**Background**
Home woodworkers and small joinery shops want to shape, groove and trim timber with a router they already own, held below a worktop so that the work moves past the cutter. We need a floor-standing router table with height adjustment, a fence and a mitre gauge. It will stand in dusty, unheated workshops and be used daily. We plan 1,500 a year.

**Goals**
- Worktop at least 700 x 500 mm, flat within 0.2 mm, with no step above 0.1 mm for work to catch on.
- Working height 860 to 920 mm at mid-adjustment; takes up 20 mm of uneven floor.
- Cutters up to 80 mm; the opening closes to 45 mm or less for small ones.
- Cutter height set by hand from above: at least 50 mm of travel, end to end within 30 s, at most 20 N at the hand, readable to 0.2 mm. It must hold by itself.
- Fence position from 10 mm in front of the cutter's axis to 100 mm behind, with fine setting to 0.2 mm. Outfeed support can stand 0.5 to 2 mm forward.
- Mitre gauge swings 45° each way, finds common angles by feel and has at most 0.2 mm of side play.
- Repeatable stopped cuts, a see-through cutter guard, and storage for 5 kg of accessories.

**Constraints**
- Router: 6 kg, base up to 178 mm; three M5 screws on a 117.5 mm circle, or four M6 on 120 to 140 mm.
- Standard 298 x 235 mm insert plate opening, 19.05 x 9.53 mm mitre slot and 63 mm extractor hose.
- Carries 500 N down anywhere on the worktop, and 150 N sideways on fence or gauge, without yielding, shifting or tipping.
- Floor space 1200 x 750 mm at any fence setting, mitre gauge aside.
- Stand ships flat for assembly with hand tools; no piece above 45 kg.
- We have general machining, sheet metal, welding, woodworking, moulding and finishing, with outside foundries, forges, extruders, stampers, platers and hardware suppliers.

The designer's answer:

## What the pushes do to a free-standing table

I take a worktop of 800 x 590 mm on feet at 616 x 516 mm centres. The top then overhangs the feet by 92 mm at the ends and 37 mm at the front. A 500 N load on the end tips with 500 x 0.092 = 46 Nm. A 40 kg top alone resists with 40 x 9.81 x 0.308 = 121 Nm.

The sideways push is harsher. 150 N on the fence, 0.95 m up, gives 143 Nm. With the whole table estimated at 66 kg, the weight gives 66 x 9.81 x 0.258 = 167 Nm. That is only 1.17 times the push, so a 20 kg steel slab of 470 x 544 x 10 mm is screwed to the lower rails as ballast: 86 x 9.81 x 0.258 = 218 Nm, or 1.5 times. Pushed at its highest, the top of the gauge's handle with the feet fully out, the table sees 150 x 1.06 = 159 Nm, which leaves 1.37 times. So as not to slide, the feet need a friction of 150 / (86 x 9.81) = 0.18. Bare steel on a dusty floor may not give that, so rubber soles have to be specified and tested. Mass in the top is therefore useful, up to the 45 kg handling limit.

## Choosing the top, lift, fence and stand

| Choice | Alternative | Why it loses |
|---|---|---|
| Ribbed iron top | 38 mm MDF | Swells in damp. Beside the plate opening about 355 mm of its depth is left, which sags about 0.5 mm under 500 N over 616 mm |
| | The same casting in aluminium | About 15 kg: 45 Nm against the 46 Nm tipping load, before the stand counts |
| Two posts, screw at the left | Screw on the centre line in front | Router base radius 89 mm plus a 24 mm nut comes to 113 mm from the axis; the opening, which the lift must pass, ends at 102.5 mm |
| Fence on two side rails | Fence pivoted at one end | Loses its parallel to the mitre slot at every move |
| Screwed stand | Welded frame | Ships as a box of 656 x 556 x 830 mm, not flat |

## Lifting from one corner without jamming

The nut sits 111 mm to the left and 30 mm in front of the router's axis, so the weight acts 115 mm from it. The bushes take that couple. With 70 mm bushes they jam only above a friction of 70 / (2 x 115) = 0.30. Bushes of 50 mm would jam at 0.22, too close for a dusty shop.

The posts are 135 mm long, which leaves 135 - 70 = 65 mm of travel. The carriage measures 262 x 149 mm and passes the 268 x 205 mm opening. It is a fork, so the router slides in from behind on its own plate and is screwed from below.

The screw is 14 mm with 2 mm lead. Its lead angle is about 2.8°, against a friction angle of 8.5° at 0.15, so it holds itself. Full travel takes 33 turns. Moving parts and router weigh about 80 N, and bush friction raises this to about 120 N. At a 30 mm crank the hand gives 120 x 6.5 x 0.20 / 30 = 5 N.

A dial with 20 ticks reads 0.1 mm each. Dial and screw lie at most 0.1 mm below the surface, out of the work's path. Only when wound hard onto the lower stop does the screw rise by its clip's 0.25 mm of play, 0.05 mm of it in the groove, and both then stand up to 0.25 mm above the surface. A quarter turn back lowers them again, but 0.25 mm misses the 0.1 mm limit: the clip's play must come down to 0.05 mm, by two more 0.1 mm rings under the bearing. Sunk deep enough for any rolled plate, they would lie 0.8 mm down, and work narrower than the dial's 39 mm hole could catch. So each lift gets five shim rings, two of 0.5 mm, one of 0.2 mm and two of 0.1 mm. On the bearing they raise the screw in steps of 0.1 mm: 0.7 mm for a 10 mm plate, 0.1 to 1.3 mm for plates of 9.4 to 10.6 mm. The spare ones go under the bearing, so that one clip groove suits every plate. A set screw beside the dial wedges a brass pin against the screw's plain shank. The crank fits both sockets, and locking doesn't push the carriage.

## Bringing plate and ring flush

The 10 mm plate lies on ten levelling screws in an 11 mm rebate. Each of the four hold-down screws pulls midway between two tips about 22 mm apart, so it doesn't bend the plate. A 2.8 mm ring, ground to its seat depth and held by four magnets, closes the 92 mm opening to 38 mm.

## A fence that opens, skews and creeps

An L-shaped extrusion carries two sliding 18 mm MDF faces. Its cutout, 96 mm wide and 74 mm deep, clears an 80 mm cutter with the fence forward. Two 6 x 5 mm bars in 4.2 mm grooves set the outfeed face 0.8 or 1.8 mm forward.

Tall M8 knobs lock the fence to the side rails. With these tight and a small strap knob loosened, a thumbwheel moves that end of the fence 1 mm a turn. The flip stop hangs from a block in the top slot and swings back out of the way. The guard slides on two bolts in the front slot.

## A gauge that can't tip out

The mitre bar is 18.95 mm wide, for 0.1 mm of play. A washer under its nose runs in the slot's undercut. The head swings 60° each way, and a sprung ball finds every 15°. That alone would miss 22.5°, which has a notch of its own each side.

A 150 N push at the gauge fence's far end, 266 mm from the pivot when slid out as far as both its bolts still hold, needs 150 x 266 / 50 = 798 N of friction under the handle. At 0.15 that is 5.3 kN of clamping, or 8.5 Nm on M8, too much for a smooth 37 mm barrel. The gauge is also pushed by that barrel, so it stays, and a 120 mm cross bar runs through it near its top, above the gauge fence: 71 N at each end. The bolt's head then presses on the moulding with 5300 / 96 = 55 N/mm², which is to be tested.

## Making 1,500 a year

| Pieces | Material | Process and what it asks |
|---|---|---|
| Table | Cast iron | Sand cast, milled, ground: draft, rim at least 7 mm, ribs at least 6 mm, bosses at screws |
| Legs, foot plates | S235 | Sawn tube, drilled; plates welded in; powder coated |
| Rails | S235, 2 mm | Laser cut, folded: reliefs at bends |
| Ballast slab | S235, 10 mm | Laser cut, tapped, painted |
| Storage bracket, back plate | S355, 3 mm | Laser cut, folded, powder coated |
| Rail brackets | S235 | Sawn angle, drilled, tapped |
| Fence, side rails, mitre fence, stop | 6063-T6 | Extruded, sawn, machined: rounded corners |
| Lift plate, carriage, drive foot, dial | 6061-T6 | Cut from plate, milled or drilled |
| Post foot, adjuster blocks | 6061-T6 | Sawn bar, drilled or milled |
| Posts | C45 | Turned, ground, chromed |
| Lead screw | Stainless 303 | Turned, socket broached |
| Bushes, nut | Phosphor bronze | Turned, with a shoulder to press against |
| Router plate, ring, straps, mitre head, pointer | S235 | Laser cut, zinc plated; ring ground, head folded |
| Mitre bar, cross bar, riser, index block | S235 | Mitre bar milled, cross bar sawn, both plated; riser laser cut; block sawn and drilled |
| Faces | MDF | Sawn, routed |
| Knobs, crank, handle | PA6-GF30 | Moulded over steel inserts; handle drilled and reamed for its cross bar |
| Guard, dust port | PC, ABS | Moulded: draft |

I buy the levelling feet, 6902 bearing, shim rings, ball plunger, magnets, T-bolts, pillars, rivet nuts and screws. A 2 mm leg wall would hold only 1.6 turns of M8 thread, so the rails screw into rivet nuts.

## Building it up

1. Weld and coat the legs, set the rivet nuts, then screw on feet and rails. Slide the ballast slab in from the front, lay it on the lower rails and screw it from below.
2. Lay the table on and screw it from below. Fit the rail brackets, levelling screws and side rails.
3. Measure plate, bearing, the depth of its seat, lead screw and dial, and choose the shims by them. Build the lift under its plate. Run the carriage up to line up the posts before tightening their feet.
4. Lower the lift in, level it and fit the ring. Slide in the router.
5. Build the fence and slide it on from behind. Press the cross bar through the gauge's handle, and slide the gauge in from the end.
6. Clamp on the storage bracket.

## Check against the brief

| Target | Verdict |
|---|---|
| Worktop size | Met: 800 x 590 mm |
| Flatness; steps | Met at the dial in normal use by the shims' 0.1 mm steps: at most 0.1 mm below the face. Missed if the lift is left wound hard onto its lower stop: up to 0.25 mm above it, until two more rings take up the clip's play. Flatness, and steps at plate and ring, to be tested |
| Working height | Met: 915 mm; the feet give 897 to 934 mm. Legs 10 mm longer would put the top at 925 mm, 5 mm too high |
| Uneven floor | Met: 36 mm of foot travel |
| Cutters; small opening | Met: 92 mm; 38 mm |
| Lift travel and time | Met: 65 mm; about 17 s at two turns a second |
| Reading | Met: 0.1 mm |
| Hand force | About 5 N by the sum above; to be tested |
| Lift holds itself | Met by lead angle; under vibration to be tested |
| Fence range | Met: 144 mm behind the axis with the nuts fully in the rails; an 80 mm cutter clears at 10 mm forward |
| Fine setting 0.2 mm | To be tested; the wheel has 0.2 mm of end play |
| Outfeed offset | Met: 0.8 or 1.8 mm |
| Mitre swing, angles, play | Met: 60°; a click every 15° and at 22.5°; 0.1 mm nominal, which leaves 0.1 mm for the tolerances of slot and bar, still to be set |
| Stopped cuts; guard | Flip stop and clear guard fitted; repeatability to be tested |
| Storage for 5 kg | To be tested |
| Dusty, unheated shop; daily use | Top oiled, stand coated, bearing sealed; rust, wear and swelling of the MDF faces to be tested |
| Router, plate, slot and hose | Met: 180 mm fork for 178 mm bases, three M5 holes on 117.5 mm, slots for four M6 on 113 to 151 mm; 298 x 235 mm plate; 19.05 x 9.53 mm slot; 63 mm spigot |
| 500 N down | Tipping met, 46 against 121 Nm; strength to be tested |
| 150 N sideways | Tipping met, 218 against at most 159 Nm; sliding on the floor open until the feet's soles are settled; gauge needs 71 N at each end of its cross bar by the sum above, without margin on the friction of 0.15, so its hold and the moulding under the bolt's head are to be tested; fence to be tested |
| Floor space | Met: about 1032 x 673 mm at the extremes |
| Flat stand; heaviest piece | Stand met; top estimated at 40 kg, to be weighed |

Weak spots still open, on which the buyer is to be asked:
- The fence cutout is 45 mm high, which limits how far a wide cutter can rise beneath it.
- The collet stays below the top, so cutters are changed with a cranked spanner and the ring out.
- The dust port butts on the fence without a seal.

design.py (build123d, millimetres) builds the pieces and their assembly, and ends with product, the parts list, where each made piece names the folder of its shop programs. Its other words: bodies: what moves as one, the first standing still; joins: how the copies of a body hold; joints: a tree, each at 0 in the pose drawn; holds_by: the pair that keeps a setting, or hand, or load; lifts_off: kept on by its weight, or free to be pulled out; stops: copies that meet at the end of a range; couples: gears, screws, belts and cables; followers: pushed along until they touch; order: each copy with the way it comes from, and how far; show: about six seconds of the product at work; set: formed after fitting; carries: the load of its use; yearly: how many are made in a year; spec: the ratings, loads, sizes and flows of such a product. Part 1 of 3:

FILE: design.py
"""Floor-standing router table: cast iron top, lift, split fence, flip stop and mitre gauge."""
from math import asin, atan2, cos, degrees, hypot, radians, sin, sqrt

from build123d import *


CLEAR = {3: 3.4, 4: 4.5, 5: 5.5, 6: 6.6, 8: 9}  # clearance holes
NUT_H = {5: 4.7, 6: 5.2, 8: 6.8, 10: 8.4}
SUNK = 2.24  # a countersunk head, in screw diameters
TICK, TICK_DEEP = 0.2, 0.3
EDGE = 0.5  # corners of extrusions
WASHER = 1.6
SIDES = (-1, 1)


def polar(radius, angle, centre=(0, 0)):
    return centre[0] + radius * cos(radians(angle)), centre[1] + radius * sin(radians(angle))


# Stand; heights are from the floor
TOP, TABLE_T = 915, 38
UNDER = TOP - TABLE_T
LEG, LEG_R, LEG_X, LEG_Y, LEG_LOW, LEG_HIGH = 40, 5, 308, 258, 46, UNDER - 1
LEG_WALL, LEG_PLATE_T, FOOT_THREAD = 2, 10, 10
RIVNUT_D, RIVNUT_HEAD, RIVNUT_L = 11, 12.4, 13.5  # M8 countersunk rivet nut, as set
FOOT_HEX, FOOT_STEM = (14, 20), 75
LEGS = [(LEG_X, LEG_Y), (-LEG_X, LEG_Y), (-LEG_X, -LEG_Y), (LEG_X, -LEG_Y)]
SPARE_D, SPARE_OUTER, SPARE_INNER = 6.8, (75, 116, 584), (416, 584)
SHEET, BEND_R, RELIEF = 2, 2, 3
RAIL_LAP, RAIL_SCREW = 12, 8
LOWER_Z, LOWER_DEEP, LOWER_ROWS, LOWER_FLANGE = 187, 75, (20, 50), 32
BALLAST_L, BALLAST_W, BALLAST_T = 470, 544, 10  # 20 kg, against tipping
UPPER_DEEP, UPPER_ROWS = 48, (10, 38)
UPPER_FLANGE, FLANGE_HOLE = 32, 18
RAIL_ZS = [LOWER_Z + z for z in LOWER_ROWS] + [UNDER - z for z in UPPER_ROWS]
RACK_Z, RACK_H, RACK_W, RACK_REACH, RACK_KNEE = 647, 46, 60, 149, 116
RACK_T, RACK_R = 3, 2.5
RACK_HOLES = [(x, z) for x in (-24.5, 24.5) for z in (8, 38)]
RACK_TIP, RACK_TIP_TOP, RACK_TIP_LOW, FRONT_ARM, BACK_ARM = 10, 51, 26, 40, 44
SHELF_X, SHELF_W, SHELF_OUT, TAB_W, TAB_OUT = -88, 88, 46, 33, 36
JOGGLE_X, ARM_HOLES = -42, ((-114, 36), (-70, 36))
JOGGLE = 16

# Table; from here on heights are from its top
TABLE_W, TABLE_D, TABLE_R, BEVEL = 800, 590, 20, 1
SLAB, SLOT_SLAB, RIM, RIB, BOSS = 8, 18, 8, 6, 22
MITRE_Y, MITRE_W, MITRE_DEEP = -136, 3 / 4 * IN, 3 / 8 * IN  # standard 3/4 x 3/8 inch mitre slot
MITRE_T_W, MITRE_T_H = 24, 3
TRACK_Y, TRACK_W, TRACK_LIP, TRACK_T_W, TRACK_T_H = -171, 10, 4, 16, 4
PLATE_W, PLATE_D, PLATE_T, PLATE_R = 298, 235, 10, 15  # standard 11 3/4 x 9 1/4 inch lift plate
PLATE_PLAY, REBATE, LEDGE, OPENING_R, OPENING_STOCK = 0.4, 11, 15, 25, 2
RIB_X, RIB_YS = 154, (-186, -122, 0, 115)
HOLD_X, HOLD_Y = 138, 103
HOLD_DOWNS = [(x * HOLD_X, y * HOLD_Y) for x in SIDES for y in SIDES]
# Each hold-down screw stands midway between two levelling screws, so that it can't bend the plate
LEVELLERS = [(x * (HOLD_X + s * 6), y * (HOLD_Y - s * 9)) for x in SIDES for y in SIDES for s in SIDES] + [(0, y * 110) for y in SIDES]
STAND_HOLES = [(x * RIB_X, y * (LEG_Y + LEG / 2 - FLANGE_HOLE)) for x in SIDES for y in SIDES]
STAND_HOLES += [(x * (LEG_X + LEG / 2 - FLANGE_HOLE), 0) for x in SIDES]
BLIND_THREAD, BLIND_DRILL = 14, 18

# T-slots of the extrusions, for M6 T-bolts and M8 square nuts
T_MOUTH, T_LIP, T_WIDE, T_ROOM = 8.4, 2.5, 14, 4.5
T_HEAD_L, T_HEAD_W, T_HEAD_H = 18, 13.5, 3
TONGUE_W, TONGUE_H = 8.1, 2

# Side rails
SIDE_X, SIDE_Y, SIDE_L, SIDE_W, SIDE_DEEP, SIDE_WALL = TABLE_W / 2 + 1, 115, 366, 44, 68, 3.5
SIDE_SLOT, SIDE_ROOM = 14, 10  # the slot is open at both ends, and 3 deeper than the tall knob's bolt reaches
RULE_X, RULE_L, RULE_W, RULE_T, RULE_DEEP = 33, 310, 15, 5, 5.4
RULE_SCREW, RULE_SHIFT = 4, 20
ANGLE_L, ANGLE_W, ANGLE_H, ANGLE_T = 270, 40, 30, 6
ANGLE_HOLES, ANGLE_HOLE_X, ANGLE_HOLE_Z = (-115, 0, 115), 18, 17
SIDE_HOLES = (-90, -30, 30, 90)
BRACKET_HOLES = [(x * (SIDE_X - ANGLE_HOLE_X), SIDE_Y + y) for x in SIDES for y in ANGLE_HOLES]
LOCK_X = SIDE_X + SIDE_SLOT

# Lift
RING_D, RING_BORE, RING_T, RING_OPENING = 110, 38, 2.8, 92  # with the ring out, cutters to 90 pass
MAGNET_D, MAGNET_T, MAGNET_SEAT = 6, 2, (6.1, 2.05)
MAGNETS = [polar((RING_D + RING_OPENING) / 4, a) for a in range(45, 360, 90)]
SCREW_AT, DIAL_D, DIAL_T, DIAL_TICKS = (-111, -30), 38, 5, 20
DIAL_SINK = 0.05  # shims keep dial and lead screw at most 0.1 under the plate's face, out of the work's way
DIAL_SEAT = DIAL_SINK + DIAL_T + 0.5
POSTS, POST_PITCH = [(x * 111, -72) for x in SIDES], 30
POST_SCREWS = [(x, y + s * POST_PITCH / 2) for x, y in POSTS for s in SIDES]
POST_SCREWS += [(SCREW_AT[0], 6)]
POST_SCREW_SEAT = (10, 5.2)  # the feet float on their screws until the carriage has lined the posts up
PIN_HOLES = [(0, -102), (80, -77)]  # for a starting pin
POST_D, POST_L, SPIGOT_D, FOOT_L, FOOT_W, FOOT_T = 20, 135, 16, 45, 25, 20
BUSH_SEAT, BUSH_D, BUSH_L, OIL_D, OIL_Z = 25, 32, 70, 3, 35
NUT_SEAT, NUT_D, NUT_L, NUT_THREAD, NUT_RELIEF = 20, 24, 45, 22, 15  # its thread lies low, far from the bearing
LEAD_D, LEAD, LEAD_L, LEAD_PLAIN, LEAD_HEAD, COLLAR_D, COLLAR_T = 14, 2, 140, 45, 20, 24, 2
O_RING, O_GROOVE_D, O_GROOVE_W = 1.5, 17.6, 2  # O-ring 17 x 1.5, squeezed by a fifth
JOURNAL, BEARING_D, BEARING_T, INNER_RING = 15, 28, 7, 19.2  # sealed ball bearing 6902
BEARING_BOSS, BEARING_LIP, LEAD_CLEAR, CLIP_D, CLIP_T, CLIP_ROOM = 38, 25, 15.5, 12, 1.3, 3.5
SHIM_PACK = 0.7  # one on the bearing and one under it, for a plate of 10; other plates share out the same 1.4 differently
BEARING_Z = DIAL_SINK - PLATE_T  # these four from the top of the lead screw
SHOULDER_Z = BEARING_Z + SHIM_PACK
CLIP_Z = BEARING_Z - BEARING_T - SHIM_PACK - 0.2
JOURNAL_END = CLIP_Z - CLIP_T - 1.5
BRAKE_OUT, BRAKE_ANGLE, BRAKE_D = 27, -40, 12  # the lock screw beside the dial; the crank fits its socket
BRAKE_AT = polar(BRAKE_OUT, BRAKE_ANGLE, SCREW_AT)
BRAKE_L, BRAKE_TIP, BRAKE_SINK, BRAKE_BOSS = 25, 3, 2, 20
PIN_D, PIN_BORE, PIN_NOSE, PIN_Z = 6, 6.2, 2, -25  # the lock screw's cone wedges this pin against the lead screw
PIN_L = BRAKE_OUT - LEAD_D / 2 - BRAKE_TIP / 2 - (PIN_Z + PIN_NOSE / 2 + BRAKE_SINK + BRAKE_L)
CARRIAGE_D, CARRIAGE_BORE, CARRIAGE_T, CARRIAGE_BOSS, CARRIAGE_Z, FORK_W, FORK_BACK = 202, 180, 20, 20, -80, 228, 48  # router bases to 178
MOUNT_D, MOUNT_T, MOUNT_EAR, BASE_PCD, BASE_SLOT_R, BASE_SLOT_L, BASE_SUNK = 176, 4, 18, 117.5, 66, 26, 12
PILLAR_R, PILLAR_ANGLES, PILLAR_H = 107, (20, 160, 237, 303), 20
MOUNT_HOLES = [polar(PILLAR_R, a) for a in PILLAR_ANGLES]
POCKET_DEEP, POCKET_PLAY = MOUNT_T + 0.3, 1.5  # the router plate rises into the lift plate, its underside to 10 below the top
PRESS, BEARING_PRESS, RUN = 0.06, 0.01, 0.1  # interference, and the posts' play before they are chromed and the bushes pressed in
HEX, SOCKET_DEEP = 6, 9
LIFT_UP = -PLATE_T - FOOT_T - CARRIAGE_Z
LIFT_DOWN = LIFT_UP - POST_L + BUSH_L
CRANK_LOW, CRANK_HIGH, CRANK_R_LOW, CRANK_R_HIGH, CRANK_MOUTH = 34, 145, 6, 12.5, 10
THROW, ARM_ROOT, GRIP_Z, GRIP_D, BALL_Z, BALL_D = 30, 14, 152, 11, 180, 18
SHAFT_L, KEY_D, KEY_Z, ARM_POCKET = 70, 3, 55, 4.5
CAP_T, CAP_SKIRT, GLUE = 2, 6, 0.1

# Fence; y is from the working face
FENCE_L, FENCE_H, HEAD_LOW, HEAD_FRONT, HEAD_BACK, TOP_SLOT_Y = 910, 90, 66, 1, 34, 22
FRONT_SLOT_Z = (HEAD_LOW + FENCE_H) / 2
FACE_L, FACE_H, FACE_T, FACE_GAP, FACE_Z = 450, 64, 18, 26, 33
FACE_MOUTH, FACE_LIP, FACE_ROOM, FACE_BLIND, FACE_BOLTS = 6.8, 7, 4, 35, (110, 240, 370)
WEB_BACK, SOLE_BACK, SOLE_T, LIP_T, LIP_H = 26, 105, 6, 5, 21
CUTOUT_W, CUTOUT_H, CUTOUT_BACK, CUTOUT_R = 96, 45, 74, 11  # clears the largest cutter, also with the fence drawn forward
SHIM_W, SHIM_T, SHIM_R, SHIM_L = 6, 5, 0.6, 400
SHIM_ZS, SHIM_GROOVE = (13, 53), 4.2  # in these grooves the bars set the outfeed face 0.8 forward, or on edge 1.8
STORE_AT, STORE_PITCH, STORE_DEEP, STORE_END = (-305, 62), 13, 1.2, -51  # they are kept on the sole, under a thumb screw
STORE_YS = [STORE_AT[1] + s * STORE_PITCH / 2 for s in SIDES]
TAPE_L, TAPE_W, TAPE_T, TAPE_Y = 904, 12, 0.8, 8.5
LOCK_Y, STRAP_W, STRAP_T, SWIVEL = 80, 24, 5, 3  # the tall knobs' holes are slotted across, so that the fence can skew
SINK = 0.2  # the heads of the straps' screws lie just inside the sole
PORT_D, PORT_L, PORT_W, PORT_LEG, PORT_WALL = 63, 28, 100, 59, 2.5  # 63 mm extractor hose
PORT_SCREW_X, PORT_EAR, EAR_T = 63, 11, 3.5
GUARD_W, GUARD_H, GUARD_T, GUARD_R, GUARD_Z, GUARD_SPACER = 150, 76, 4, 12, 61, 6
GUARD_BOLT, GUARD_SLOT, GUARD_DROP, HOOD_W, HOOD_OUT = 59, 8, 44, 96, 54
KNOB_D, KNOB_H, KNOB_HEAD, KNOB_HUB, KNOB_NUT = 35, 24, 12, 13.6, 12
TALL_Y, TALL_D, TALL_H, TALL_HEAD, TALL_STEM, TALL_BOLT, TALL_BOLT_Z = 147, 52, 96, 18, 16.5, 120, 82
BLOCK_L, BLOCK_H, BLOCK_IN, BLOCK_OUT, STUD_X, STUD_Z, STUD_BORE = 30, 22, 38, 12, 26, 15, 6.2
WHEEL_D, WHEEL_T, WHEEL_PLAY, STUD_L, FINE_BACK = 27, 10, 0.2, 90, 10
FINE_TRAVEL = TALL_Y - BLOCK_L / 2 - SOLE_BACK - NUT_H[6]
STOP_X, STOP_W, STOP_H, PIVOT_Y, PIVOT_D, ARM_T = -297, 35, 13, 28.5, 8, 4
PIVOT_Z, KNUCKLE_R, ARM_W, STOP_BOLT = FENCE_H + 7, 6.5, STOP_W - 0.2, -19
PIVOT_THREAD, PIVOT_DRILL = 12.5, 15.5
FINGERS, FINGER_H, FINGER_LOW, ARM_CREASE = (-22, -41), 21, 10, 81
ARM_LOW = 2  # behind the fingers the blade runs on down, to catch thin sheet
FACE_HOLES = [(s * x, FACE_Z) for s in SIDES for x in FACE_BOLTS]
PORT_HOLES = [(s * PORT_SCREW_X, FACE_Z) for s in SIDES]
STUD_HOLES = [(s * (LOCK_X - STUD_X), STUD_Z) for s in SIDES]
LOCK_HOLES = [(s * LOCK_X, LOCK_Y) for s in SIDES]

# Mitre gauge; x is from its pivot
GAUGE_X, GAUGE_SET, GAUGE_SWING = 343, 30, 60
BAR_L, BAR_TAIL, BAR_PLAY, RISER_T, RISER_W, RISER_NOSE = 400, 100, 0.1, 6, 18, 12
HEAD_R, HEAD_T, HEAD_FACE, HEAD_H, HEAD_BOLTS, HEAD_PIVOT, ARC_R, POINTER_X = 68, 4, -18, 50, 45, 8, 50, 87
SHOE_D, SHOE_T, SHOE_STEP, SHOE_DEEP = 22, 2.5, 26, 2.7  # the washer under the bar's nose runs in the slot's undercut
SHOE_X = BAR_TAIL - BAR_L + SHOE_STEP / 2
BAR_HOLES = [(SHOE_X, 4), (0, 6), (ARC_R, 8), (POINTER_X, 5)]
INDEX_X, INDEX_L, INDEX_H, POINTER_T = HEAD_R + 1.2, 28, 12, 1.5
NOTCH_D, NOTCH_STEP, DETENT_D, DETENT_BALL = 3, 15, 5, 4  # a sprung ball finds every 15 degrees, and 22.5
NOTCHES = [*range(-GAUGE_SWING, GAUGE_SWING + 1, NOTCH_STEP), -22.5, 22.5]
DETENT_Z = RISER_T + HEAD_T / 2
DETENT_SINK = DETENT_BALL / 2 - sqrt(DETENT_BALL ** 2 - NOTCH_D ** 2) / 2
AUX_L, AUX_W, AUX_H, AUX_Z, AUX_SHIFT, AUX_WALL = 320, 24, 67, 34, -9, 2.5
HANDLE_H, HANDLE_WIDEST, HANDLE_R, HANDLE_R_LOW, HANDLE_R_TOP = 115, 72, 18.5, 10, 17
HANDLE_MOUTH, HANDLE_BOLT, HANDLE_BOLT_Z = 14.5, 25, 5.5
CROSS_D, CROSS_L, CROSS_Z = 10, 120, 95  # the handle's cross bar passes above the mitre fence

BASE = (Align.CENTER, Align.MIN)
UP = (Align.CENTER, Align.CENTER, Align.MIN)
DOWN = (Align.CENTER, Align.CENTER, Align.MAX)


# Sketch features
def panel(x0, y0, x1, y1, radius=0, mode=Mode.ADD):
    with Locations(((x0 + x1) / 2, (y0 + y1) / 2)):
        if radius:
            RectangleRounded(abs(x1 - x0), abs(y1 - y0), radius, mode=mode)
        else:
            Rectangle(abs(x1 - x0), abs(y1 - y0), mode=mode)


def holes(places, d):
    with Locations(*places):
        Circle(d / 2, mode=Mode.SUBTRACT)


def t_slot(at, turn=0, mouth=T_MOUTH, lip=T_LIP, wide=T_WIDE, room=T_ROOM, mode=Mode.SUBTRACT):
    with Locations(Location(at, turn)):
        panel(-mouth / 2, 0, mouth / 2, -lip, mode=mode)
        panel(-wide / 2, -lip, wide / 2, -lip - room, mode=mode)


def reliefs(xs, y):
    with Locations(*[(x, y) for x in xs]):
        SlotOverall(2 * (SHEET + BEND_R + RELIEF), RELIEF, rotation=90, mode=Mode.SUBTRACT)


def bent(points, t=SHEET, r=BEND_R):
    """Section of a folded sheet, from its middle line."""
    with BuildSketch() as section:
        with BuildLine():
            FilletPolyline(*points, radius=r + t / 2)
            offset(amount=t / 2, side=Side.BOTH, kind=Kind.ARC)
        make_face()
        for end, before in ((points[0], points[1]), (points[-1], points[-2])):
            way = Vector(end) - Vector(before)
            with Locations(Location(end, degrees(atan2(way.Y, way.X)))):
                panel(0, -t, t, t, mode=Mode.SUBTRACT)
    return section.sketch


def rule_ticks(length, step):
    """Ticks along the edge of a rule, longer at the fives and tens: each one's place and length."""
    half = int(length / 20) * 10
    return [(Location((x, 0.5), 90), 8 if x % 10 == 0 else 6 if x % 5 == 0 else 4) for x in range(-half, half + 1, step)]


def round_ticks(radius, angles, long):
    return [(Rot(0, 0, a) * Location((radius, 0), 180), 6 if a % long == 0 else 3.5) for a in angles]


def engrave(ticks, z):
    marks = [Solid.make_box(length, TICK, TICK_DEEP).moved(place * Pos(0, -TICK / 2, z - TICK_DEEP)) for place, length in ticks]
    add(marks, mode=Mode.SUBTRACT)


RULE_MARKS, TAPE_MARKS = rule_ticks(RULE_L, 1), rule_ticks(TAPE_L, 2)
DIAL_MARKS = round_ticks(DIAL_D / 2 - 1, range(0, 360, 360 // DIAL_TICKS), 90)  # 0.1 mm a tick
PLATE_MARKS = [(Location(polar(DIAL_D / 2 + 1, 180, SCREW_AT), 180), 8)]  # the dial's index
POINTER_MARKS = [(Location((HEAD_R - 0.5 - POINTER_X, 0)), 10)]
HEAD_MARKS = round_ticks(HEAD_R - 0.5, range(-GAUGE_SWING, GAUGE_SWING + 1), 5)


# Stand
def make_leg():
    """Drawn as the rear right leg; the others are turned in quarters."""
    with BuildPart() as leg:
        with BuildSketch(Plane.XY.offset(LEG_LOW)):
            RectangleRounded(LEG, LEG, LEG_R)
            offset(amount=-LEG_WALL, mode=Mode.SUBTRACT)
        extrude(amount=LEG_HIGH - LEG_LOW)
        for wall in (Plane.YZ, -Plane.XZ):
            with BuildSketch(Plane((0, 0, 0), (0, 0, 1), wall.z_dir)):
                with Locations(*[(z, 0) for z in SPARE_OUTER]):
                    Circle(SPARE_D / 2)
            extrude(amount=LEG, mode=Mode.SUBTRACT)
            with Locations(Plane(wall.z_dir * LEG / 2, (0, 0, 1), wall.z_dir)), Locations(*[(z, 0) for z in RAIL_ZS]):
                CounterSinkHole(RIVNUT_D / 2, RIVNUT_HEAD / 2, 2 * LEG_WALL, 90)
        with BuildSketch(Plane.XZ):
            with Locations(*[(0, z) for z in SPARE_INNER]):
                Circle(SPARE_D / 2)
        extrude(amount=LEG, mode=Mode.SUBTRACT)
    return leg.part


def make_leg_plate():  # MIG welded into the foot of the leg
    with BuildPart() as plate:
        with BuildSketch():
            RectangleRounded(LEG - 2 * LEG_WALL - 0.3, LEG - 2 * LEG_WALL - 0.3, LEG_R - LEG_WALL)
            holes([(0, 0)], FOOT_THREAD)
        extrude(amount=LEG_PLATE_T)
    return plate.part


def rail(span, deep, rows, flange, table_screws=()):
    """A web that laps two legs, with a flange between them."""
    half = span - LEG / 2 - RELIEF - 1
    with BuildPart() as folded:
        with BuildSketch(Plane.XZ):
            panel(-span - RAIL_LAP, 0, span + RAIL_LAP, deep, 3)
            panel(-half, 0, half, SHEET + BEND_R, mode=Mode.SUBTRACT)
            reliefs([s * (half + RELIEF / 2) for s in SIDES], 0)
            holes([(s * span, z) for s in SIDES for z in rows], CLEAR[RAIL_SCREW])
        extrude(amount=SHEET)
        with BuildSketch(Plane.YZ):
            add(bent([(-SHEET / 2, deep / 2), (-SHEET / 2, SHEET / 2), (flange - SHEET, SHEET / 2)]))
        extrude(amount=half, both=True)
        for x in table_screws:
            with BuildSketch():
                with Locations((x, FLANGE_HOLE)):
                    SlotOverall(12, CLEAR[6])
            extrude(amount=SHEET, mode=Mode.SUBTRACT)
    return folded.part


def make_long_lower_rail():
    return rail(LEG_X, LOWER_DEEP, LOWER_ROWS, LOWER_FLANGE, (-RIB_X, RIB_X))


def make_short_lower_rail():
    return rail(LEG_Y, LOWER_DEEP, LOWER_ROWS, LOWER_FLANGE)


def make_long_upper_rail():
    return rail(LEG_X, UPPER_DEEP, UPPER_ROWS, UPPER_FLANGE, (-RIB_X, RIB_X))


def make_short_upper_rail():
    return rail(LEG_Y, UPPER_DEEP, UPPER_ROWS, UPPER_FLANGE, (0,))

def make_ballast_slab():
    """Lies on the long lower rails, screwed from below."""
    with BuildPart() as slab:
        with BuildSketch():
            RectangleRounded(BALLAST_L, BALLAST_W, 5)
            holes(STAND_HOLES[:4], 6)
        extrude(amount=BALLAST_T)
    return slab.part


def rack_outline(top):
    """Side view of a storage arm: clamp plate, level arm and upturned tip."""
    with BuildSketch() as arm:
        Polygon((RACK_W / 2, 0), (RACK_W / 2, RACK_H), (-RACK_W / 2, RACK_H), (-RACK_W / 2, top), (-RACK_REACH, top),
                (-RACK_REACH, RACK_TIP_LOW), (-RACK_KNEE, 0), align=None)
        fillet(arm.vertices().group_by(Axis.X)[-1], 4)
        with Locations((RACK_TIP / 2 - RACK_REACH, RACK_TIP_TOP - RACK_TIP)):
            SlotOverall(2 * RACK_TIP, RACK_TIP, rotation=90)
        holes(RACK_HOLES, CLEAR[5])
    return arm.sketch


def make_storage_bracket():
    bend = RACK_T + RACK_R
    flaps = [(SHELF_X, SHELF_W, SHELF_OUT, RACK_H, 2), (0, TAB_W, TAB_OUT, RACK_H, 6), (0, TAB_W, TAB_OUT, 0, 6)]
    with BuildPart() as bracket:
        with BuildSketch(Plane.XZ):
            add(rack_outline(FRONT_ARM))
            for x, w, _, z, _ in flaps:
                panel(x - w / 2, z - bend, x + w / 2, z + bend, mode=Mode.SUBTRACT)
            for z in (0, RACK_H):
                reliefs([s * (TAB_W + RELIEF) / 2 for s in SIDES], z)
        extrude(amount=RACK_T)
        for x, w, out, z, corner in flaps:
            level = min(max(z, RACK_T / 2), RACK_H - RACK_T / 2)
            with BuildSketch(Plane.YZ.offset(x)):
                add(bent([(-RACK_T / 2, (level + RACK_H / 2) / 2), (-RACK_T / 2, level), (-out, level)], RACK_T, RACK_R))
            extrude(amount=w / 2, both=True)
            fillet(bracket.edges(Select.LAST).filter_by(Axis.Z).group_by(Axis.Y)[0], corner)
    return bracket.part

def make_back_plate():
    """Clamps behind the leg, and steps forward to the second arm."""
    with BuildPart() as plate:
        with BuildSketch():
            y = RACK_T / 2
            add(bent([(RACK_W / 2, y), (JOGGLE_X, y), (JOGGLE_X, y - JOGGLE), (-RACK_REACH, y - JOGGLE)], RACK_T, RACK_R))
        extrude(amount=RACK_TIP_TOP)
        with BuildSketch(Plane.XZ):
            add(rack_outline(BACK_ARM))
            holes(ARM_HOLES, CLEAR[5])
        extrude(amount=JOGGLE + RACK_T, both=True, mode=Mode.INTERSECT)
    return plate.part


# Table
def table_outline():
    with BuildSketch() as plan:
        Rectangle(TABLE_W, TABLE_D)
        fillet(plan.vertices().group_by(Axis.Y)[0], TABLE_R)
        fillet(plan.vertices().group_by(Axis.Y)[-1], RIM)
    return plan.sketch


def table_opening(ledge=LEDGE):
    with BuildSketch() as opening:
        RectangleRounded(PLATE_W - 2 * ledge, PLATE_D - 2 * ledge, OPENING_R)
    return opening.sketch


def table_casting(over=0, under=0):
    """The ribbed casting, with any stock over and under it."""
    low, frame_x, frame_y = -TABLE_T - under, RIB_X + RIB / 2, RIB / 2 - RIB_YS[1]
    with BuildSketch() as cells:
        RectangleRounded(TABLE_W - 2 * RIM, TABLE_D - 2 * RIM, TABLE_R - RIM)
        panel(-frame_x, -frame_y, frame_x, frame_y, mode=Mode.SUBTRACT)
        with Locations(*[(0, y) for y in RIB_YS]):
            Rectangle(TABLE_W, RIB, mode=Mode.SUBTRACT)
        with Locations((-RIB_X, 0), (0, 0), (RIB_X, 0)):
            Rectangle(RIB, TABLE_D, mode=Mode.SUBTRACT)
        with Locations(*[(x, y * 1.06) for x, y in STAND_HOLES if y]):
            SlotOverall(2.5 * BOSS, BOSS, rotation=90, mode=Mode.SUBTRACT)
        with Locations(*[(x * 1.02, y) for x, y in BRACKET_HOLES]):
            SlotOverall(1.7 * BOSS, BOSS, mode=Mode.SUBTRACT)
        holes([(x, y) for x, y in STAND_HOLES if not y], BOSS)
        fillet(cells.vertices(), 5)
    with BuildPart() as casting:
        with BuildSketch(Plane.XY.offset(over)):
            add(table_outline())
        extrude(amount=low - over, taper=1)
        with BuildSketch(Plane.XY.offset(low)):
            add(table_opening(LEDGE + OPENING_STOCK))
        extrude(amount=over - low, taper=1.5, mode=Mode.SUBTRACT)
        pockets = []
        for cell in cells.faces():
            slab = SLOT_SLAB if RIB_YS[0] < cell.center().Y < RIB_YS[1] else SLAB
            pocket = extrude(cell.moved(Pos(0, 0, low)), -slab - low, dir=(0, 0, 1), taper=1.5, mode=Mode.PRIVATE)
            pockets.append(pocket.fillet(3, pocket.faces().sort_by(Axis.Z)[-1].edges()))
        add(pockets, mode=Mode.SUBTRACT)
    return casting.part


def make_table():
    with BuildPart() as table:
        add(table_casting())
        chamfer(table.faces().sort_by(Axis.Z)[-1].outer_wire().edges(), BEVEL)
        with BuildSketch(Plane.YZ):
            t_slot((MITRE_Y, 0), 0, MITRE_W, MITRE_DEEP - MITRE_T_H, MITRE_T_W, MITRE_T_H, Mode.ADD)
            t_slot((TRACK_Y, 0), 0, TRACK_W, TRACK_LIP, TRACK_T_W, TRACK_T_H, Mode.ADD)
        extrude(amount=TABLE_W, both=True, mode=Mode.SUBTRACT)
        with BuildSketch():
            RectangleRounded(PLATE_W + 2 * PLATE_PLAY, PLATE_D + 2 * PLATE_PLAY, PLATE_R + PLATE_PLAY)
        extrude(amount=-REBATE, mode=Mode.SUBTRACT)
        extrude(table_opening(), -TABLE_T, mode=Mode.SUBTRACT)
        for places, d, deep in ((HOLD_DOWNS + LEVELLERS, 6, TABLE_T), (STAND_HOLES + BRACKET_HOLES, 6, BLIND_THREAD), (STAND_HOLES + BRACKET_HOLES, 5, BLIND_DRILL)):
            with BuildSketch(Plane.XY.offset(-TABLE_T)):
                with Locations(*places):
                    Circle(d / 2)
            extrude(amount=deep, mode=Mode.SUBTRACT)
    return table.part


def side_rail_section():
    slot_floor = T_LIP + SIDE_ROOM + SIDE_WALL
    with BuildSketch() as section:
        panel(0, 0, SIDE_WALL, -SIDE_DEEP)
        panel(0, 0, SIDE_SLOT + T_WIDE / 2 + SIDE_WALL, -slot_floor)
        panel(0, 0, SIDE_W, -RULE_T - SIDE_WALL)
        t_slot((SIDE_SLOT, 0), room=SIDE_ROOM)
        panel(RULE_X - RULE_W / 2 - 0.3, 0, RULE_X + RULE_W / 2 + 0.3, -RULE_DEEP, mode=Mode.SUBTRACT)
        fillet(section.vertices(), EDGE)
    return section.sketch


def make_side_rail():
    with BuildPart() as side:
        with BuildSketch(Plane.XZ):
            add(side_rail_section())
        extrude(amount=SIDE_L / 2, both=True)
        with BuildSketch():
            with Locations((RULE_X, 0)):
                SlotCenterToCenter(RULE_SHIFT, CLEAR[RULE_SCREW], rotation=90)
        extrude(amount=-SIDE_DEEP, mode=Mode.SUBTRACT)
        with Locations(Plane.YZ), Locations(*[(y, -TABLE_T - ANGLE_HOLE_Z) for y in SIDE_HOLES]):
            Hole(CLEAR[6] / 2)
    return side.part


def make_rail_bracket():
    with BuildPart() as bracket:
        with BuildSketch(Plane.XZ):
            panel(0, 0, ANGLE_W, ANGLE_T)
            panel(0, 0, ANGLE_T, ANGLE_H)
        extrude(amount=ANGLE_L / 2, both=True)
        with Locations(*[(ANGLE_HOLE_X, y) for y in ANGLE_HOLES]):
            Hole(CLEAR[6] / 2)
        with Locations(Plane.YZ), Locations(*[(y, ANGLE_HOLE_Z) for y in SIDE_HOLES]):
            Hole(3)
    return bracket.part


def rule(length, width, thickness, ticks, thread=0):
    with BuildPart() as strip:
        with BuildSketch():
            panel(-length / 2, 0, length / 2, width)
            if thread:
                holes([(0, width / 2)], thread)
        extrude(amount=thickness)
        engrave(ticks, thickness)
    return strip.part


def make_rail_scale():
    return rule(RULE_L, RULE_W, RULE_T, RULE_MARKS, RULE_SCREW)


def make_fence_scale():
    return rule(TAPE_L, TAPE_W, TAPE_T, TAPE_MARKS)


# Lift
def router_plate_outline(play=0):
    radius = MOUNT_D / 2 + play
    with BuildSketch() as outline:
        Circle(radius)
        for at in MOUNT_HOLES:
            SlotCenterPoint(Vector(at) * 0.75, at, MOUNT_EAR + 2 * play)
        fillet([v for v in outline.vertices() if abs(hypot(v.X, v.Y) - radius) < 0.01 and abs(v.Y) > 1], 4)
    return outline.sketch


def lift_plate_blank():
    with BuildPart() as blank:
        with BuildSketch():
            RectangleRounded(PLATE_W, PLATE_D, PLATE_R)
            holes([(0, 0)], RING_OPENING)
            holes([SCREW_AT], BEARING_LIP)
            holes([BRAKE_AT], BRAKE_D + 1)
        extrude(amount=-PLATE_T)
    return blank.part


def make_lift_plate():
    with BuildPart() as plate:
        add(lift_plate_blank())
        Hole(RING_D / 2 + 0.15, RING_T)
        with Locations(*MAGNETS):
            Hole(MAGNET_SEAT[0] / 2, RING_T + MAGNET_SEAT[1])
        with Locations(SCREW_AT):
            Hole(DIAL_D / 2 + 0.5, DIAL_SEAT)
        with Locations(*PIN_HOLES):
            Hole(3)
        with Locations(*HOLD_DOWNS):
            CounterSinkHole(CLEAR[6] / 2, SUNK * 6 / 2, counter_sink_angle=90)
        with Locations(*POST_SCREWS):
            CounterBoreHole(CLEAR[5] / 2, POST_SCREW_SEAT[0] / 2, POST_SCREW_SEAT[1])
        with BuildSketch(Plane.XY.offset(-PLATE_T)):
            add(router_plate_outline(POCKET_PLAY))
        extrude(amount=POCKET_DEEP, mode=Mode.SUBTRACT)
        engrave(PLATE_MARKS, 0)
    return plate.part


def make_insert_ring():
    """Ground as thick as its seat is deep; magnets hold it, and a finger lifts it out."""
    with BuildPart() as ring:
        Cylinder(RING_D / 2, RING_T, align=DOWN)
        Hole(RING_BORE / 2)
    return ring.part


def make_post_foot():
    with BuildPart() as foot:
        with BuildSketch():
            Rectangle(FOOT_W, FOOT_L)
            holes([(0, 0)], SPIGOT_D)
            holes([(0, s * POST_PITCH / 2) for s in SIDES], 5)
        extrude(amount=-FOOT_T)
    return foot.part


def drive_foot_outline():
    (x, y), end = POSTS[0], (FOOT_L - POST_PITCH) / 2
    with BuildSketch() as outline:
        panel(x - FOOT_W / 2, y - FOOT_L / 2, x + FOOT_W / 2, POST_SCREWS[-1][1] + end, 3)
        with Locations(SCREW_AT):
            Circle(BEARING_BOSS / 2)
        SlotCenterPoint((Vector(SCREW_AT) + Vector(BRAKE_AT)) / 2, BRAKE_AT, BRAKE_BOSS)
    return outline.sketch


def make_drive_foot():
    """Carries the left post, the lead screw's bearing and the lock."""
    with BuildPart() as foot:
        with BuildSketch():
            add(drive_foot_outline())
            holes(POSTS[:1], SPIGOT_D)
            holes([SCREW_AT], LEAD_CLEAR)
            holes([BRAKE_AT], BRAKE_D)
            holes([at for at in POST_SCREWS if at[0] < 0], 5)
        extrude(amount=-FOOT_T)
        with Locations(SCREW_AT):
            CounterBoreHole(BEARING_LIP / 2, BEARING_D / 2, BEARING_T, BEARING_T + CLIP_ROOM)
        with Locations(Pos(*SCREW_AT, PLATE_T + PIN_Z) * Rot(0, 0, BRAKE_ANGLE) * Rot(0, 90, 0)):
            Cylinder(PIN_BORE / 2, BRAKE_OUT + BRAKE_BOSS, align=UP, mode=Mode.SUBTRACT)
    return foot.part


def make_lock_pin():
    with BuildPart() as pin:
        Cylinder(PIN_D / 2, PIN_L, align=UP)
        chamfer(pin.edges().sort_by(Axis.Z)[-1], (PIN_D - PIN_NOSE) / 2)
    return pin.part


def make_post():
    with BuildPart() as post:
        Cylinder((POST_D - RUN) / 2, POST_L, align=DOWN)
        Cylinder((SPIGOT_D + PRESS) / 2, FOOT_T - 1, align=UP)
        ends = post.edges().filter_by(GeomType.CIRCLE).sort_by(Axis.Z)
        chamfer([ends[0], ends[-1]], 0.8)
        with Locations((0, 0, -POST_L)):
            Cylinder(4, 17, align=UP, mode=Mode.SUBTRACT)
            Cylinder(3.4, 22, align=UP, mode=Mode.SUBTRACT)
    return post.part


def make_carriage():
    """A fork: the router, hanging from its plate, slides in from behind and is screwed fast from below."""
    with BuildPart() as carriage:
        with BuildSketch() as plan:
            half = POSTS[1][0] + CARRIAGE_BOSS
            panel(-half, -CARRIAGE_D / 2, half, SCREW_AT[1] + CARRIAGE_BOSS)
            panel(-FORK_W / 2, SCREW_AT[1], FORK_W / 2, FORK_BACK)
            fillet(plan.vertices().group_by(Axis.Y)[0], OPENING_R)
            with Locations((0, CARRIAGE_BORE / 2)):
                SlotCenterToCenter(CARRIAGE_BORE, CARRIAGE_BORE, rotation=90, mode=Mode.SUBTRACT)
            fillet([v for v in plan.vertices() if v.Y > SCREW_AT[1] and abs(v.Y) > 1], 6)
            holes(POSTS, BUSH_SEAT)
            holes([SCREW_AT], NUT_SEAT)
            holes(MOUNT_HOLES, CLEAR[5])
        extrude(amount=-CARRIAGE_T)
    return carriage.part


def router_plate_blank():
    with BuildPart() as blank:
        with BuildSketch():
            add(router_plate_outline())
            holes([(0, 0)], RING_OPENING)
            holes(MOUNT_HOLES, CLEAR[5])
            with PolarLocations(BASE_PCD / 2, 3):  # the common three-screw router base, 4 5/8 inch pitch circle
                Circle(CLEAR[5] / 2, mode=Mode.SUBTRACT)
            with PolarLocations(BASE_SLOT_R, 4, 45):  # four-screw plunge bases
                SlotOverall(BASE_SLOT_L, CLEAR[6], mode=Mode.SUBTRACT)
        extrude(amount=-MOUNT_T)
    return blank.part


def make_router_plate():
    """All its screws lie flush."""
    with BuildPart() as plate:
        add(router_plate_blank())
        for wire in plate.faces().sort_by(Axis.Z)[-1].inner_wires().sort_by(SortBy.LENGTH)[:-1]:
            chamfer(wire.edges(), (SUNK * 5 - CLEAR[5]) / 2 if len(wire.edges()) == 1 else (BASE_SUNK - CLEAR[6]) / 2)
    return plate.part


def sleeve(seat, outer, length, bore):
    """Pressed into the carriage from below, up to its shoulder."""
    with BuildPart() as body:
        Cylinder((seat + PRESS) / 2, CARRIAGE_T, align=DOWN)
        with Locations((0, 0, -CARRIAGE_T)):
            Cylinder(outer / 2, length - CARRIAGE_T, align=DOWN)
        ends = body.edges().filter_by(GeomType.CIRCLE).sort_by(Axis.Z)
        chamfer([ends[0], ends[-1]], 0.5)
        Hole(bore / 2)
    return body.part


def make_bush():
    with BuildPart() as bush:
        add(sleeve(BUSH_SEAT, BUSH_D, BUSH_L, POST_D))
        with BuildSketch(Plane.YZ):
            with Locations((0, -OIL_Z)):
                Circle(OIL_D / 2)
        extrude(amount=-BUSH_D, mode=Mode.SUBTRACT)
    return bush.part


def make_lift_nut():
    with BuildPart() as lift_nut:
        add(sleeve(NUT_SEAT, NUT_D, NUT_L, LEAD_D))
        Hole(NUT_RELIEF / 2, NUT_L - NUT_THREAD)
    return lift_nut.part


def make_lead_screw():
    steps = [(LEAD_HEAD - 0.1, 0, -DIAL_T), (COLLAR_D, -DIAL_T, -DIAL_T - COLLAR_T), (INNER_RING, -DIAL_T - COLLAR_T, SHOULDER_Z),
             (JOURNAL + BEARING_PRESS, SHOULDER_Z, JOURNAL_END), (LEAD_D, JOURNAL_END, -LEAD_L)]
    with BuildPart() as screw:
        for d, high, low in steps:
            with Locations((0, 0, high)):
                Cylinder(d / 2, high - low, align=DOWN)
        chamfer(screw.edges().sort_by(Axis.Z)[0], 1.5)
        for d, z, wide in ((O_GROOVE_D, (O_GROOVE_W - DIAL_T) / 2, O_GROOVE_W), (CLIP_D, CLIP_Z, CLIP_T + 0.05)):
            with BuildSketch(Plane.XY.offset(z)):
                Circle(JOURNAL)
                holes([(0, 0)], d)
            extrude(amount=-wide, mode=Mode.SUBTRACT)
        with BuildSketch():
            RegularPolygon((HEX + 0.1) / 2, 6, major_radius=False)
        extrude(amount=-SOCKET_DEEP, mode=Mode.SUBTRACT)
        Hole((HEX + 0.1) / 2 - 0.05, SOCKET_DEEP + 1)  # room for the broach's chips
    return screw.part


def make_dial():
    """Lies on the lead screw's collar; an O-ring takes it along, and lets a finger set it to zero."""
    with BuildPart() as dial:
        Cylinder(DIAL_D / 2, DIAL_T, align=DOWN)
        with Locations(-Plane.XY.offset(-DIAL_T)):
            CounterSinkHole(LEAD_HEAD / 2, LEAD_HEAD / 2 + 0.7, counter_sink_angle=90)
        engrave(DIAL_MARKS, 0)
    return dial.part


def make_crank_shaft():
    with BuildPart() as shaft:
        with BuildSketch(Plane.XY.offset(-SOCKET_DEEP)):
            RegularPolygon(HEX / 2, 6, major_radius=False)
        extrude(amount=SHAFT_L)
        with Locations(Plane.XZ), Locations((0, KEY_Z)):
            Hole(KEY_D / 2)  # keys the moulding on
    return shaft.part


def crank_core():
    """The hollows of the crank's cone, from above, and of its grip, from below."""
    floor, seat = SHAFT_L - SOCKET_DEEP, CRANK_HIGH - CAP_SKIRT
    with BuildPart() as core:
        with Locations((0, 0, floor)):
            Cone(CRANK_R_LOW - 1.5, CRANK_MOUTH - 0.6, seat - floor, align=UP)
        with Locations((0, 0, seat)):
            Cylinder(CRANK_MOUTH, BALL_Z / 2, align=UP)
        with Locations((-THROW, 0, BALL_Z + 4)):
            Cone(5, 3.3, BALL_Z, align=DOWN)
    return core.part


def make_crank():
    with BuildPart() as crank:
        with Locations((0, 0, CRANK_LOW)):
            Cone(CRANK_R_LOW, CRANK_R_HIGH, CRANK_HIGH - CRANK_LOW, align=UP)
        root, elbow = Vector(-CRANK_R_LOW, 0, CRANK_HIGH - ARM_ROOT), Vector(-THROW, 0, GRIP_Z)
        arm = elbow - root
        with Locations(Plane(root, z_dir=arm, x_dir=(0, 1, 0))):
            Cone(ARM_ROOT / 2, GRIP_D / 2 - 0.3, arm.length, align=UP)
        with BuildSketch(Plane(root + arm * 0.48 - Vector(0, 2, 0), arm, (0, 1, 0))):  # cored from behind
            SlotOverall(arm.length * 0.6, ARM_POCKET)
        extrude(amount=ARM_ROOT, taper=-1.5, mode=Mode.SUBTRACT)
        with BuildSketch(Plane.XZ.shift_origin((-THROW, 0, 0))):
            with Locations((0, BALL_Z)):
                Circle(BALL_D / 2)
            with Locations((0, (GRIP_Z + BALL_Z) / 2)):
                SlotCenterToCenter(BALL_Z - GRIP_Z, GRIP_D, rotation=90)
            panel(0, 0, -BALL_D, 2 * BALL_Z, mode=Mode.INTERSECT)
        revolve(axis=Axis((-THROW, 0, 0), (0, 0, 1)))
        add(crank_core(), mode=Mode.SUBTRACT)
        add(make_crank_shaft(), mode=Mode.SUBTRACT)
    return crank.part


def cap(mouth):
    """A plug that is glued in flush."""
    with BuildPart() as plug:
        Cylinder(mouth - GLUE, CAP_SKIRT, align=DOWN)
        with Locations((0, 0, -CAP_SKIRT)):
            Cone(mouth - CAP_T + 0.2, mouth - CAP_T, CAP_SKIRT - CAP_T, align=UP, mode=Mode.SUBTRACT)
    return plug.part


def make_crank_cap():
    return cap(CRANK_MOUTH)

# Fence
def fence_section():
    with BuildSketch() as section:
        panel(HEAD_FRONT, HEAD_LOW, HEAD_BACK, FENCE_H)
        panel(FACE_T, 0, WEB_BACK, HEAD_LOW)
        panel(FACE_T, 0, SOLE_BACK, SOLE_T)
        panel(SOLE_BACK - LIP_T, 0, SOLE_BACK, LIP_H)
        t_slot((HEAD_FRONT, FRONT_SLOT_Z), 90)
        t_slot((TOP_SLOT_Y, FENCE_H))
        panel(HEAD_FRONT + T_LIP + T_ROOM + 3.5, HEAD_LOW + 4, HEAD_BACK - 3.5, FENCE_H - T_LIP - T_ROOM - 3.5, mode=Mode.SUBTRACT)
        for z in SHIM_ZS:
            panel(FACE_T, z - SHIM_W / 2 - 0.2, FACE_T + SHIM_GROOVE, z + SHIM_W / 2 + 0.2, mode=Mode.SUBTRACT)
        for y in STORE_YS:
            panel(y - SHIM_T / 2 - 0.2, SOLE_T - STORE_DEEP, y + SHIM_T / 2 + 0.2, SOLE_T, mode=Mode.SUBTRACT)
        fillet(section.vertices(), EDGE)
        panel(TAPE_Y - TAPE_W / 2 - 0.2, FENCE_H - TAPE_T - 0.1, TAPE_Y + TAPE_W / 2 + 0.2, FENCE_H, mode=Mode.SUBTRACT)
    return section.sketch

def make_fence():
    with BuildPart() as fence:
        with BuildSketch(Plane.YZ):
            add(fence_section())
        extrude(amount=FENCE_L / 2, both=True)
        with BuildSketch():
            panel(-CUTOUT_W / 2, -CUTOUT_BACK, CUTOUT_W / 2, CUTOUT_BACK, CUTOUT_R)
            with Locations(STORE_AT):
                Circle(2.5)
        extrude(amount=CUTOUT_H, mode=Mode.SUBTRACT)
        with Locations(*LOCK_HOLES), Locations(-Plane.XY):
            CounterSinkHole(CLEAR[6] / 2, SUNK * 6 / 2 + SINK, SOLE_T, 90)
        for places, d, y, deep in ((FACE_HOLES, CLEAR[6], WEB_BACK, WEB_BACK), (PORT_HOLES, 6, WEB_BACK, WEB_BACK), (STUD_HOLES, CLEAR[6], SOLE_BACK, LIP_T)):
            with BuildSketch(Plane.XZ.offset(-y)):
                with Locations(*places):
                    Circle(d / 2)
            extrude(amount=deep, mode=Mode.SUBTRACT)
    return fence.part


def make_fence_face():
    """Its T-slot is open at the outer end and blind at the inner one."""
    with BuildPart() as face:
        with BuildSketch(Plane.XZ):
            panel(0, -FACE_H / 2, FACE_L, FACE_H / 2)
        extrude(amount=-FACE_T)
        for wide, y, deep in ((FACE_MOUTH, FACE_T, FACE_LIP), (T_WIDE, FACE_T - FACE_LIP, FACE_ROOM)):
            with BuildSketch(Plane.XZ.offset(-y)):
                SlotCenterPoint((FACE_L, 0), (FACE_BLIND + T_WIDE / 2, 0), wide)
            extrude(amount=deep, mode=Mode.SUBTRACT)
    return face.part


def make_spacer_bar():
    with BuildPart() as bar:
        Box(SHIM_L, SHIM_T, SHIM_W)
        fillet(bar.edges().filter_by(Axis.X), SHIM_R)
    return bar.part


PORT_AXIS = Plane((0, PORT_LEG / 2 + 2, PORT_LEG / 2 - 2), (1, 0, 0), (0, 1, 1))


def port_hollow():
    with BuildPart() as hollow:
        with BuildSketch(PORT_AXIS.offset(-PORT_WALL)):
            Rectangle(PORT_W - 2 * PORT_WALL, 4 * PORT_LEG)
        extrude(amount=-PORT_LEG, taper=-1.5)
        with BuildSketch(PORT_AXIS.offset(-PORT_WALL)):
            Circle(PORT_D / 2 - PORT_WALL + 0.3)
        extrude(amount=PORT_L + PORT_WALL, taper=1)
    return hollow.part


def port_corner():
    """The room between the fence's web and sole, clear of the fillet."""
    with BuildSketch() as corner:
        panel(0, 0, 2 * PORT_LEG, 2 * PORT_LEG)
        chamfer(corner.vertices().sort_by(Axis((0, 0, 0), (1, 1, 0)))[0], 2 * EDGE)
    return corner.sketch


def make_dust_port(drilled=True):
    """A sloping roof with two cheeks and a hose spigot, in the corner of the fence's web and sole."""
    with BuildPart() as port:
        with BuildSketch(PORT_AXIS):
            Rectangle(PORT_W, 4 * PORT_LEG)
        extrude(amount=-PORT_LEG, taper=-1.5)
        with BuildSketch(PORT_AXIS):
            Circle(PORT_D / 2 + 0.25)
        extrude(amount=PORT_L, taper=1)
        with BuildSketch(Plane.XZ):
            Trapezoid(2 * (PORT_SCREW_X + PORT_EAR), FACE_Z - SOLE_T + PORT_EAR, 87, align=BASE)
        extrude(amount=-EAR_T)
        add(port_hollow(), mode=Mode.SUBTRACT)
        with BuildSketch(Plane.YZ):
            add(port_corner())
        extrude(amount=PORT_W, both=True, mode=Mode.INTERSECT)
        if drilled:
            with Locations(Plane.XZ), Locations(*[(x, z - SOLE_T) for x, z in PORT_HOLES]):
                Hole(CLEAR[6] / 2)
    return port.part


def make_guard():
    """Drawn lying on its back."""
    low = FRONT_SLOT_Z - GUARD_Z
    with BuildPart() as guard:
        with BuildSketch(Plane.XY.offset(GUARD_T / 2)):
            panel(-GUARD_W / 2, 0, GUARD_W / 2, GUARD_H, GUARD_R)
            with Locations(*[(s * GUARD_BOLT, low + GUARD_DROP / 2) for s in SIDES]):
                SlotOverall(GUARD_DROP + 6, GUARD_SLOT, rotation=90, mode=Mode.SUBTRACT)
        extrude(amount=GUARD_T / 2, both=True, taper=1)
        with BuildPart():  # hood
            with BuildSketch(Plane.XY.offset(GUARD_T)):
                panel(-HOOD_W, 0.1, HOOD_W, GUARD_T)
            extrude(amount=HOOD_OUT, taper=0.6)
            with BuildSketch(Plane.XZ):
                with Locations((0, GUARD_T / 2)):
                    Ellipse(HOOD_W / 2, HOOD_OUT)
            extrude(amount=-GUARD_T, mode=Mode.INTERSECT)
    return guard.part


def star(d, lobes, valley, scallop, corner):
    with BuildSketch() as outline:
        Circle(d / 2)
        with PolarLocations(valley + scallop, lobes, 180 / lobes):
            Circle(scallop, mode=Mode.SUBTRACT)
        fillet(outline.vertices(), corner)
    return outline.sketch


def make_clamp_knob():
    """Three lobes, moulded over an M6 nut."""
    with BuildPart() as knob:
        with BuildSketch(Plane.XY.offset(KNOB_H - KNOB_HEAD)):
            add(star(KNOB_D, 3, 11.5, 17, 3))
        extrude(amount=KNOB_HEAD, taper=1.5)
        fillet(knob.faces().sort_by(Axis.Z)[-1].edges(), 1.5)
        with Locations((0, 0, KNOB_H - KNOB_HEAD)):
            Cone(9.2, 8.9, KNOB_HEAD - 3, align=UP, mode=Mode.SUBTRACT)
            with PolarLocations(11, 3):
                Cone(4, 3.7, KNOB_HEAD - 3, align=UP, mode=Mode.SUBTRACT)
        Cone(KNOB_HUB / 2, KNOB_HUB / 2 + 0.4, KNOB_H - 1, align=UP)
        Cone(3.5, 3.25, KNOB_NUT, align=UP, mode=Mode.SUBTRACT)
        with Locations((0, 0, KNOB_NUT)):
            Cone(3.25, 3.5, KNOB_H - KNOB_NUT, align=UP, mode=Mode.SUBTRACT)
        with BuildSketch(Plane.XY.offset(KNOB_NUT)):
            RegularPolygon(FLATS[6] / 2, 6, major_radius=False)
        extrude(amount=NUT_H[6], mode=Mode.SUBTRACT)
    return knob.part


def make_tall_knob():
    """Five lobes on a long stem, moulded over an M8 bolt."""
    rim = Plane.XY.offset(TALL_H - TALL_HEAD)
    with BuildPart() as knob:
        with BuildSketch(rim):
            add(star(TALL_D, 5, 17, 10, 3.5))
        extrude(amount=TALL_HEAD, taper=1.5)
        fillet(knob.faces().sort_by(Axis.Z)[-1].edges(), 2)
        with BuildSketch(rim):
            with PolarLocations(TALL_D / 4, 5):
                SlotOverall(TALL_D / 2 - 6, 7)
        extrude(amount=TALL_HEAD - 3.5, taper=1.5, mode=Mode.SUBTRACT)
        with Locations(rim):
            Cone(14, 13.6, TALL_HEAD - 3.5, align=UP, mode=Mode.SUBTRACT)
        Cone(TALL_STEM / 2, TALL_STEM / 2 + 1, TALL_H - 1, align=UP)
        with Locations((0, 0, TALL_H)):
            Cone(5.5, 6, TALL_H - TALL_BOLT_Z - HEX_H[8], align=DOWN, mode=Mode.SUBTRACT)
        add(Pos(0, 0, TALL_BOLT_Z) * hex_bolt(8, TALL_BOLT), mode=Mode.SUBTRACT)
    return knob.part


def wheel_gap():
    with BuildSketch() as gap:
        panel(-BLOCK_IN - 10, -(WHEEL_T + WHEEL_PLAY) / 2, WHEEL_D / 2 + 3.5 - STUD_X, (WHEEL_T + WHEEL_PLAY) / 2, 4.5)
    return gap.sketch


def make_adjuster_block():
    with BuildPart() as block:
        with BuildSketch(Plane.XZ):
            panel(-BLOCK_IN, 0, BLOCK_OUT, BLOCK_H)
            holes([(-STUD_X, STUD_Z)], STUD_BORE)
        extrude(amount=BLOCK_L / 2, both=True)
        with BuildSketch():
            add(wheel_gap())
            SlotCenterToCenter(SWIVEL, CLEAR[8])
        extrude(amount=BLOCK_H, mode=Mode.SUBTRACT)
    return block.part


def make_fence_strap():
    """Under the tall knob it ties the fence to the rail and holds it down; its slot is for the fine adjuster."""
    near, far = LOCK_Y + FINE_TRAVEL - TALL_Y, LOCK_Y - FINE_BACK - TALL_Y
    with BuildPart() as strap:
        with BuildSketch():
            panel(-STRAP_W / 2, far - STRAP_W / 2, STRAP_W / 2, BLOCK_L / 2, 4)
            SlotCenterToCenter(SWIVEL, CLEAR[8], mode=Mode.SUBTRACT)
            SlotCenterPoint((0, (near + far) / 2), (0, near), CLEAR[6], mode=Mode.SUBTRACT)
        extrude(amount=STRAP_T)
    return strap.part


def make_thumbwheel():  # knurled
    with BuildPart() as wheel:
        Cylinder(WHEEL_D / 2, WHEEL_T)
        chamfer(wheel.edges().filter_by(GeomType.CIRCLE), 1)
        Hole(3)
    return wheel.part


def stop_block_section():
    with BuildSketch() as section:
        panel(HEAD_FRONT, FENCE_H, HEAD_BACK, FENCE_H + STOP_H, 2)
        panel(TOP_SLOT_Y - TONGUE_W / 2, FENCE_H - TONGUE_H, TOP_SLOT_Y + TONGUE_W / 2, FENCE_H + 1, EDGE)
    return section.sketch


def make_stop_block():
    with BuildPart() as block:
        with BuildSketch(Plane.YZ):
            add(stop_block_section())
        extrude(amount=-STOP_W)
        with Locations((STOP_BOLT, TOP_SLOT_Y, FENCE_H)):
            Hole(CLEAR[6] / 2)
        with Locations(Plane.YZ), Locations((PIVOT_Y, PIVOT_Z)):
            Hole(3, PIVOT_THREAD)
            Hole(2.5, PIVOT_DRILL)
    return block.part


def stop_arm_section():
    top = PIVOT_Z + KNUCKLE_R
    with BuildSketch() as section:
        Polygon((0, ARM_LOW), (0, top - ARM_T), (PIVOT_Y, top - ARM_T), (PIVOT_Y, top), (1 - ARM_T, top), (-ARM_T - 1, ARM_CREASE), (-ARM_T, ARM_CREASE - 2), (-ARM_T, ARM_LOW), align=None)
        panel(FINGERS[-1], FINGER_LOW, 0, FINGER_LOW + ARM_T)
        for y in FINGERS:
            panel(y, FINGER_LOW, y + ARM_T, FINGER_LOW + FINGER_H)
        fillet(section.vertices(), 1)
        with Locations((PIVOT_Y, PIVOT_Z)):
            Circle(KNUCKLE_R)
    return section.sketch


def make_stop_arm():
    with BuildPart() as arm:
        with BuildSketch(Plane.YZ):
            add(stop_arm_section())
            holes([(PIVOT_Y, PIVOT_Z)], PIVOT_D)
        extrude(amount=ARM_W)
    return arm.part


# Mitre gauge
def make_mitre_bar():
    with BuildPart() as bar:
        with BuildSketch():
            panel(BAR_TAIL - BAR_L, (BAR_PLAY - MITRE_W) / 2, BAR_TAIL, (MITRE_W - BAR_PLAY) / 2)
            for x, d in BAR_HOLES:
                holes([(x, 0)], d)
        extrude(amount=-MITRE_DEEP)
        with Locations((SHOE_X, 0, -MITRE_DEEP)):
            Box(SHOE_STEP, MITRE_W, SHOE_DEEP, align=UP, mode=Mode.SUBTRACT)
    return bar.part
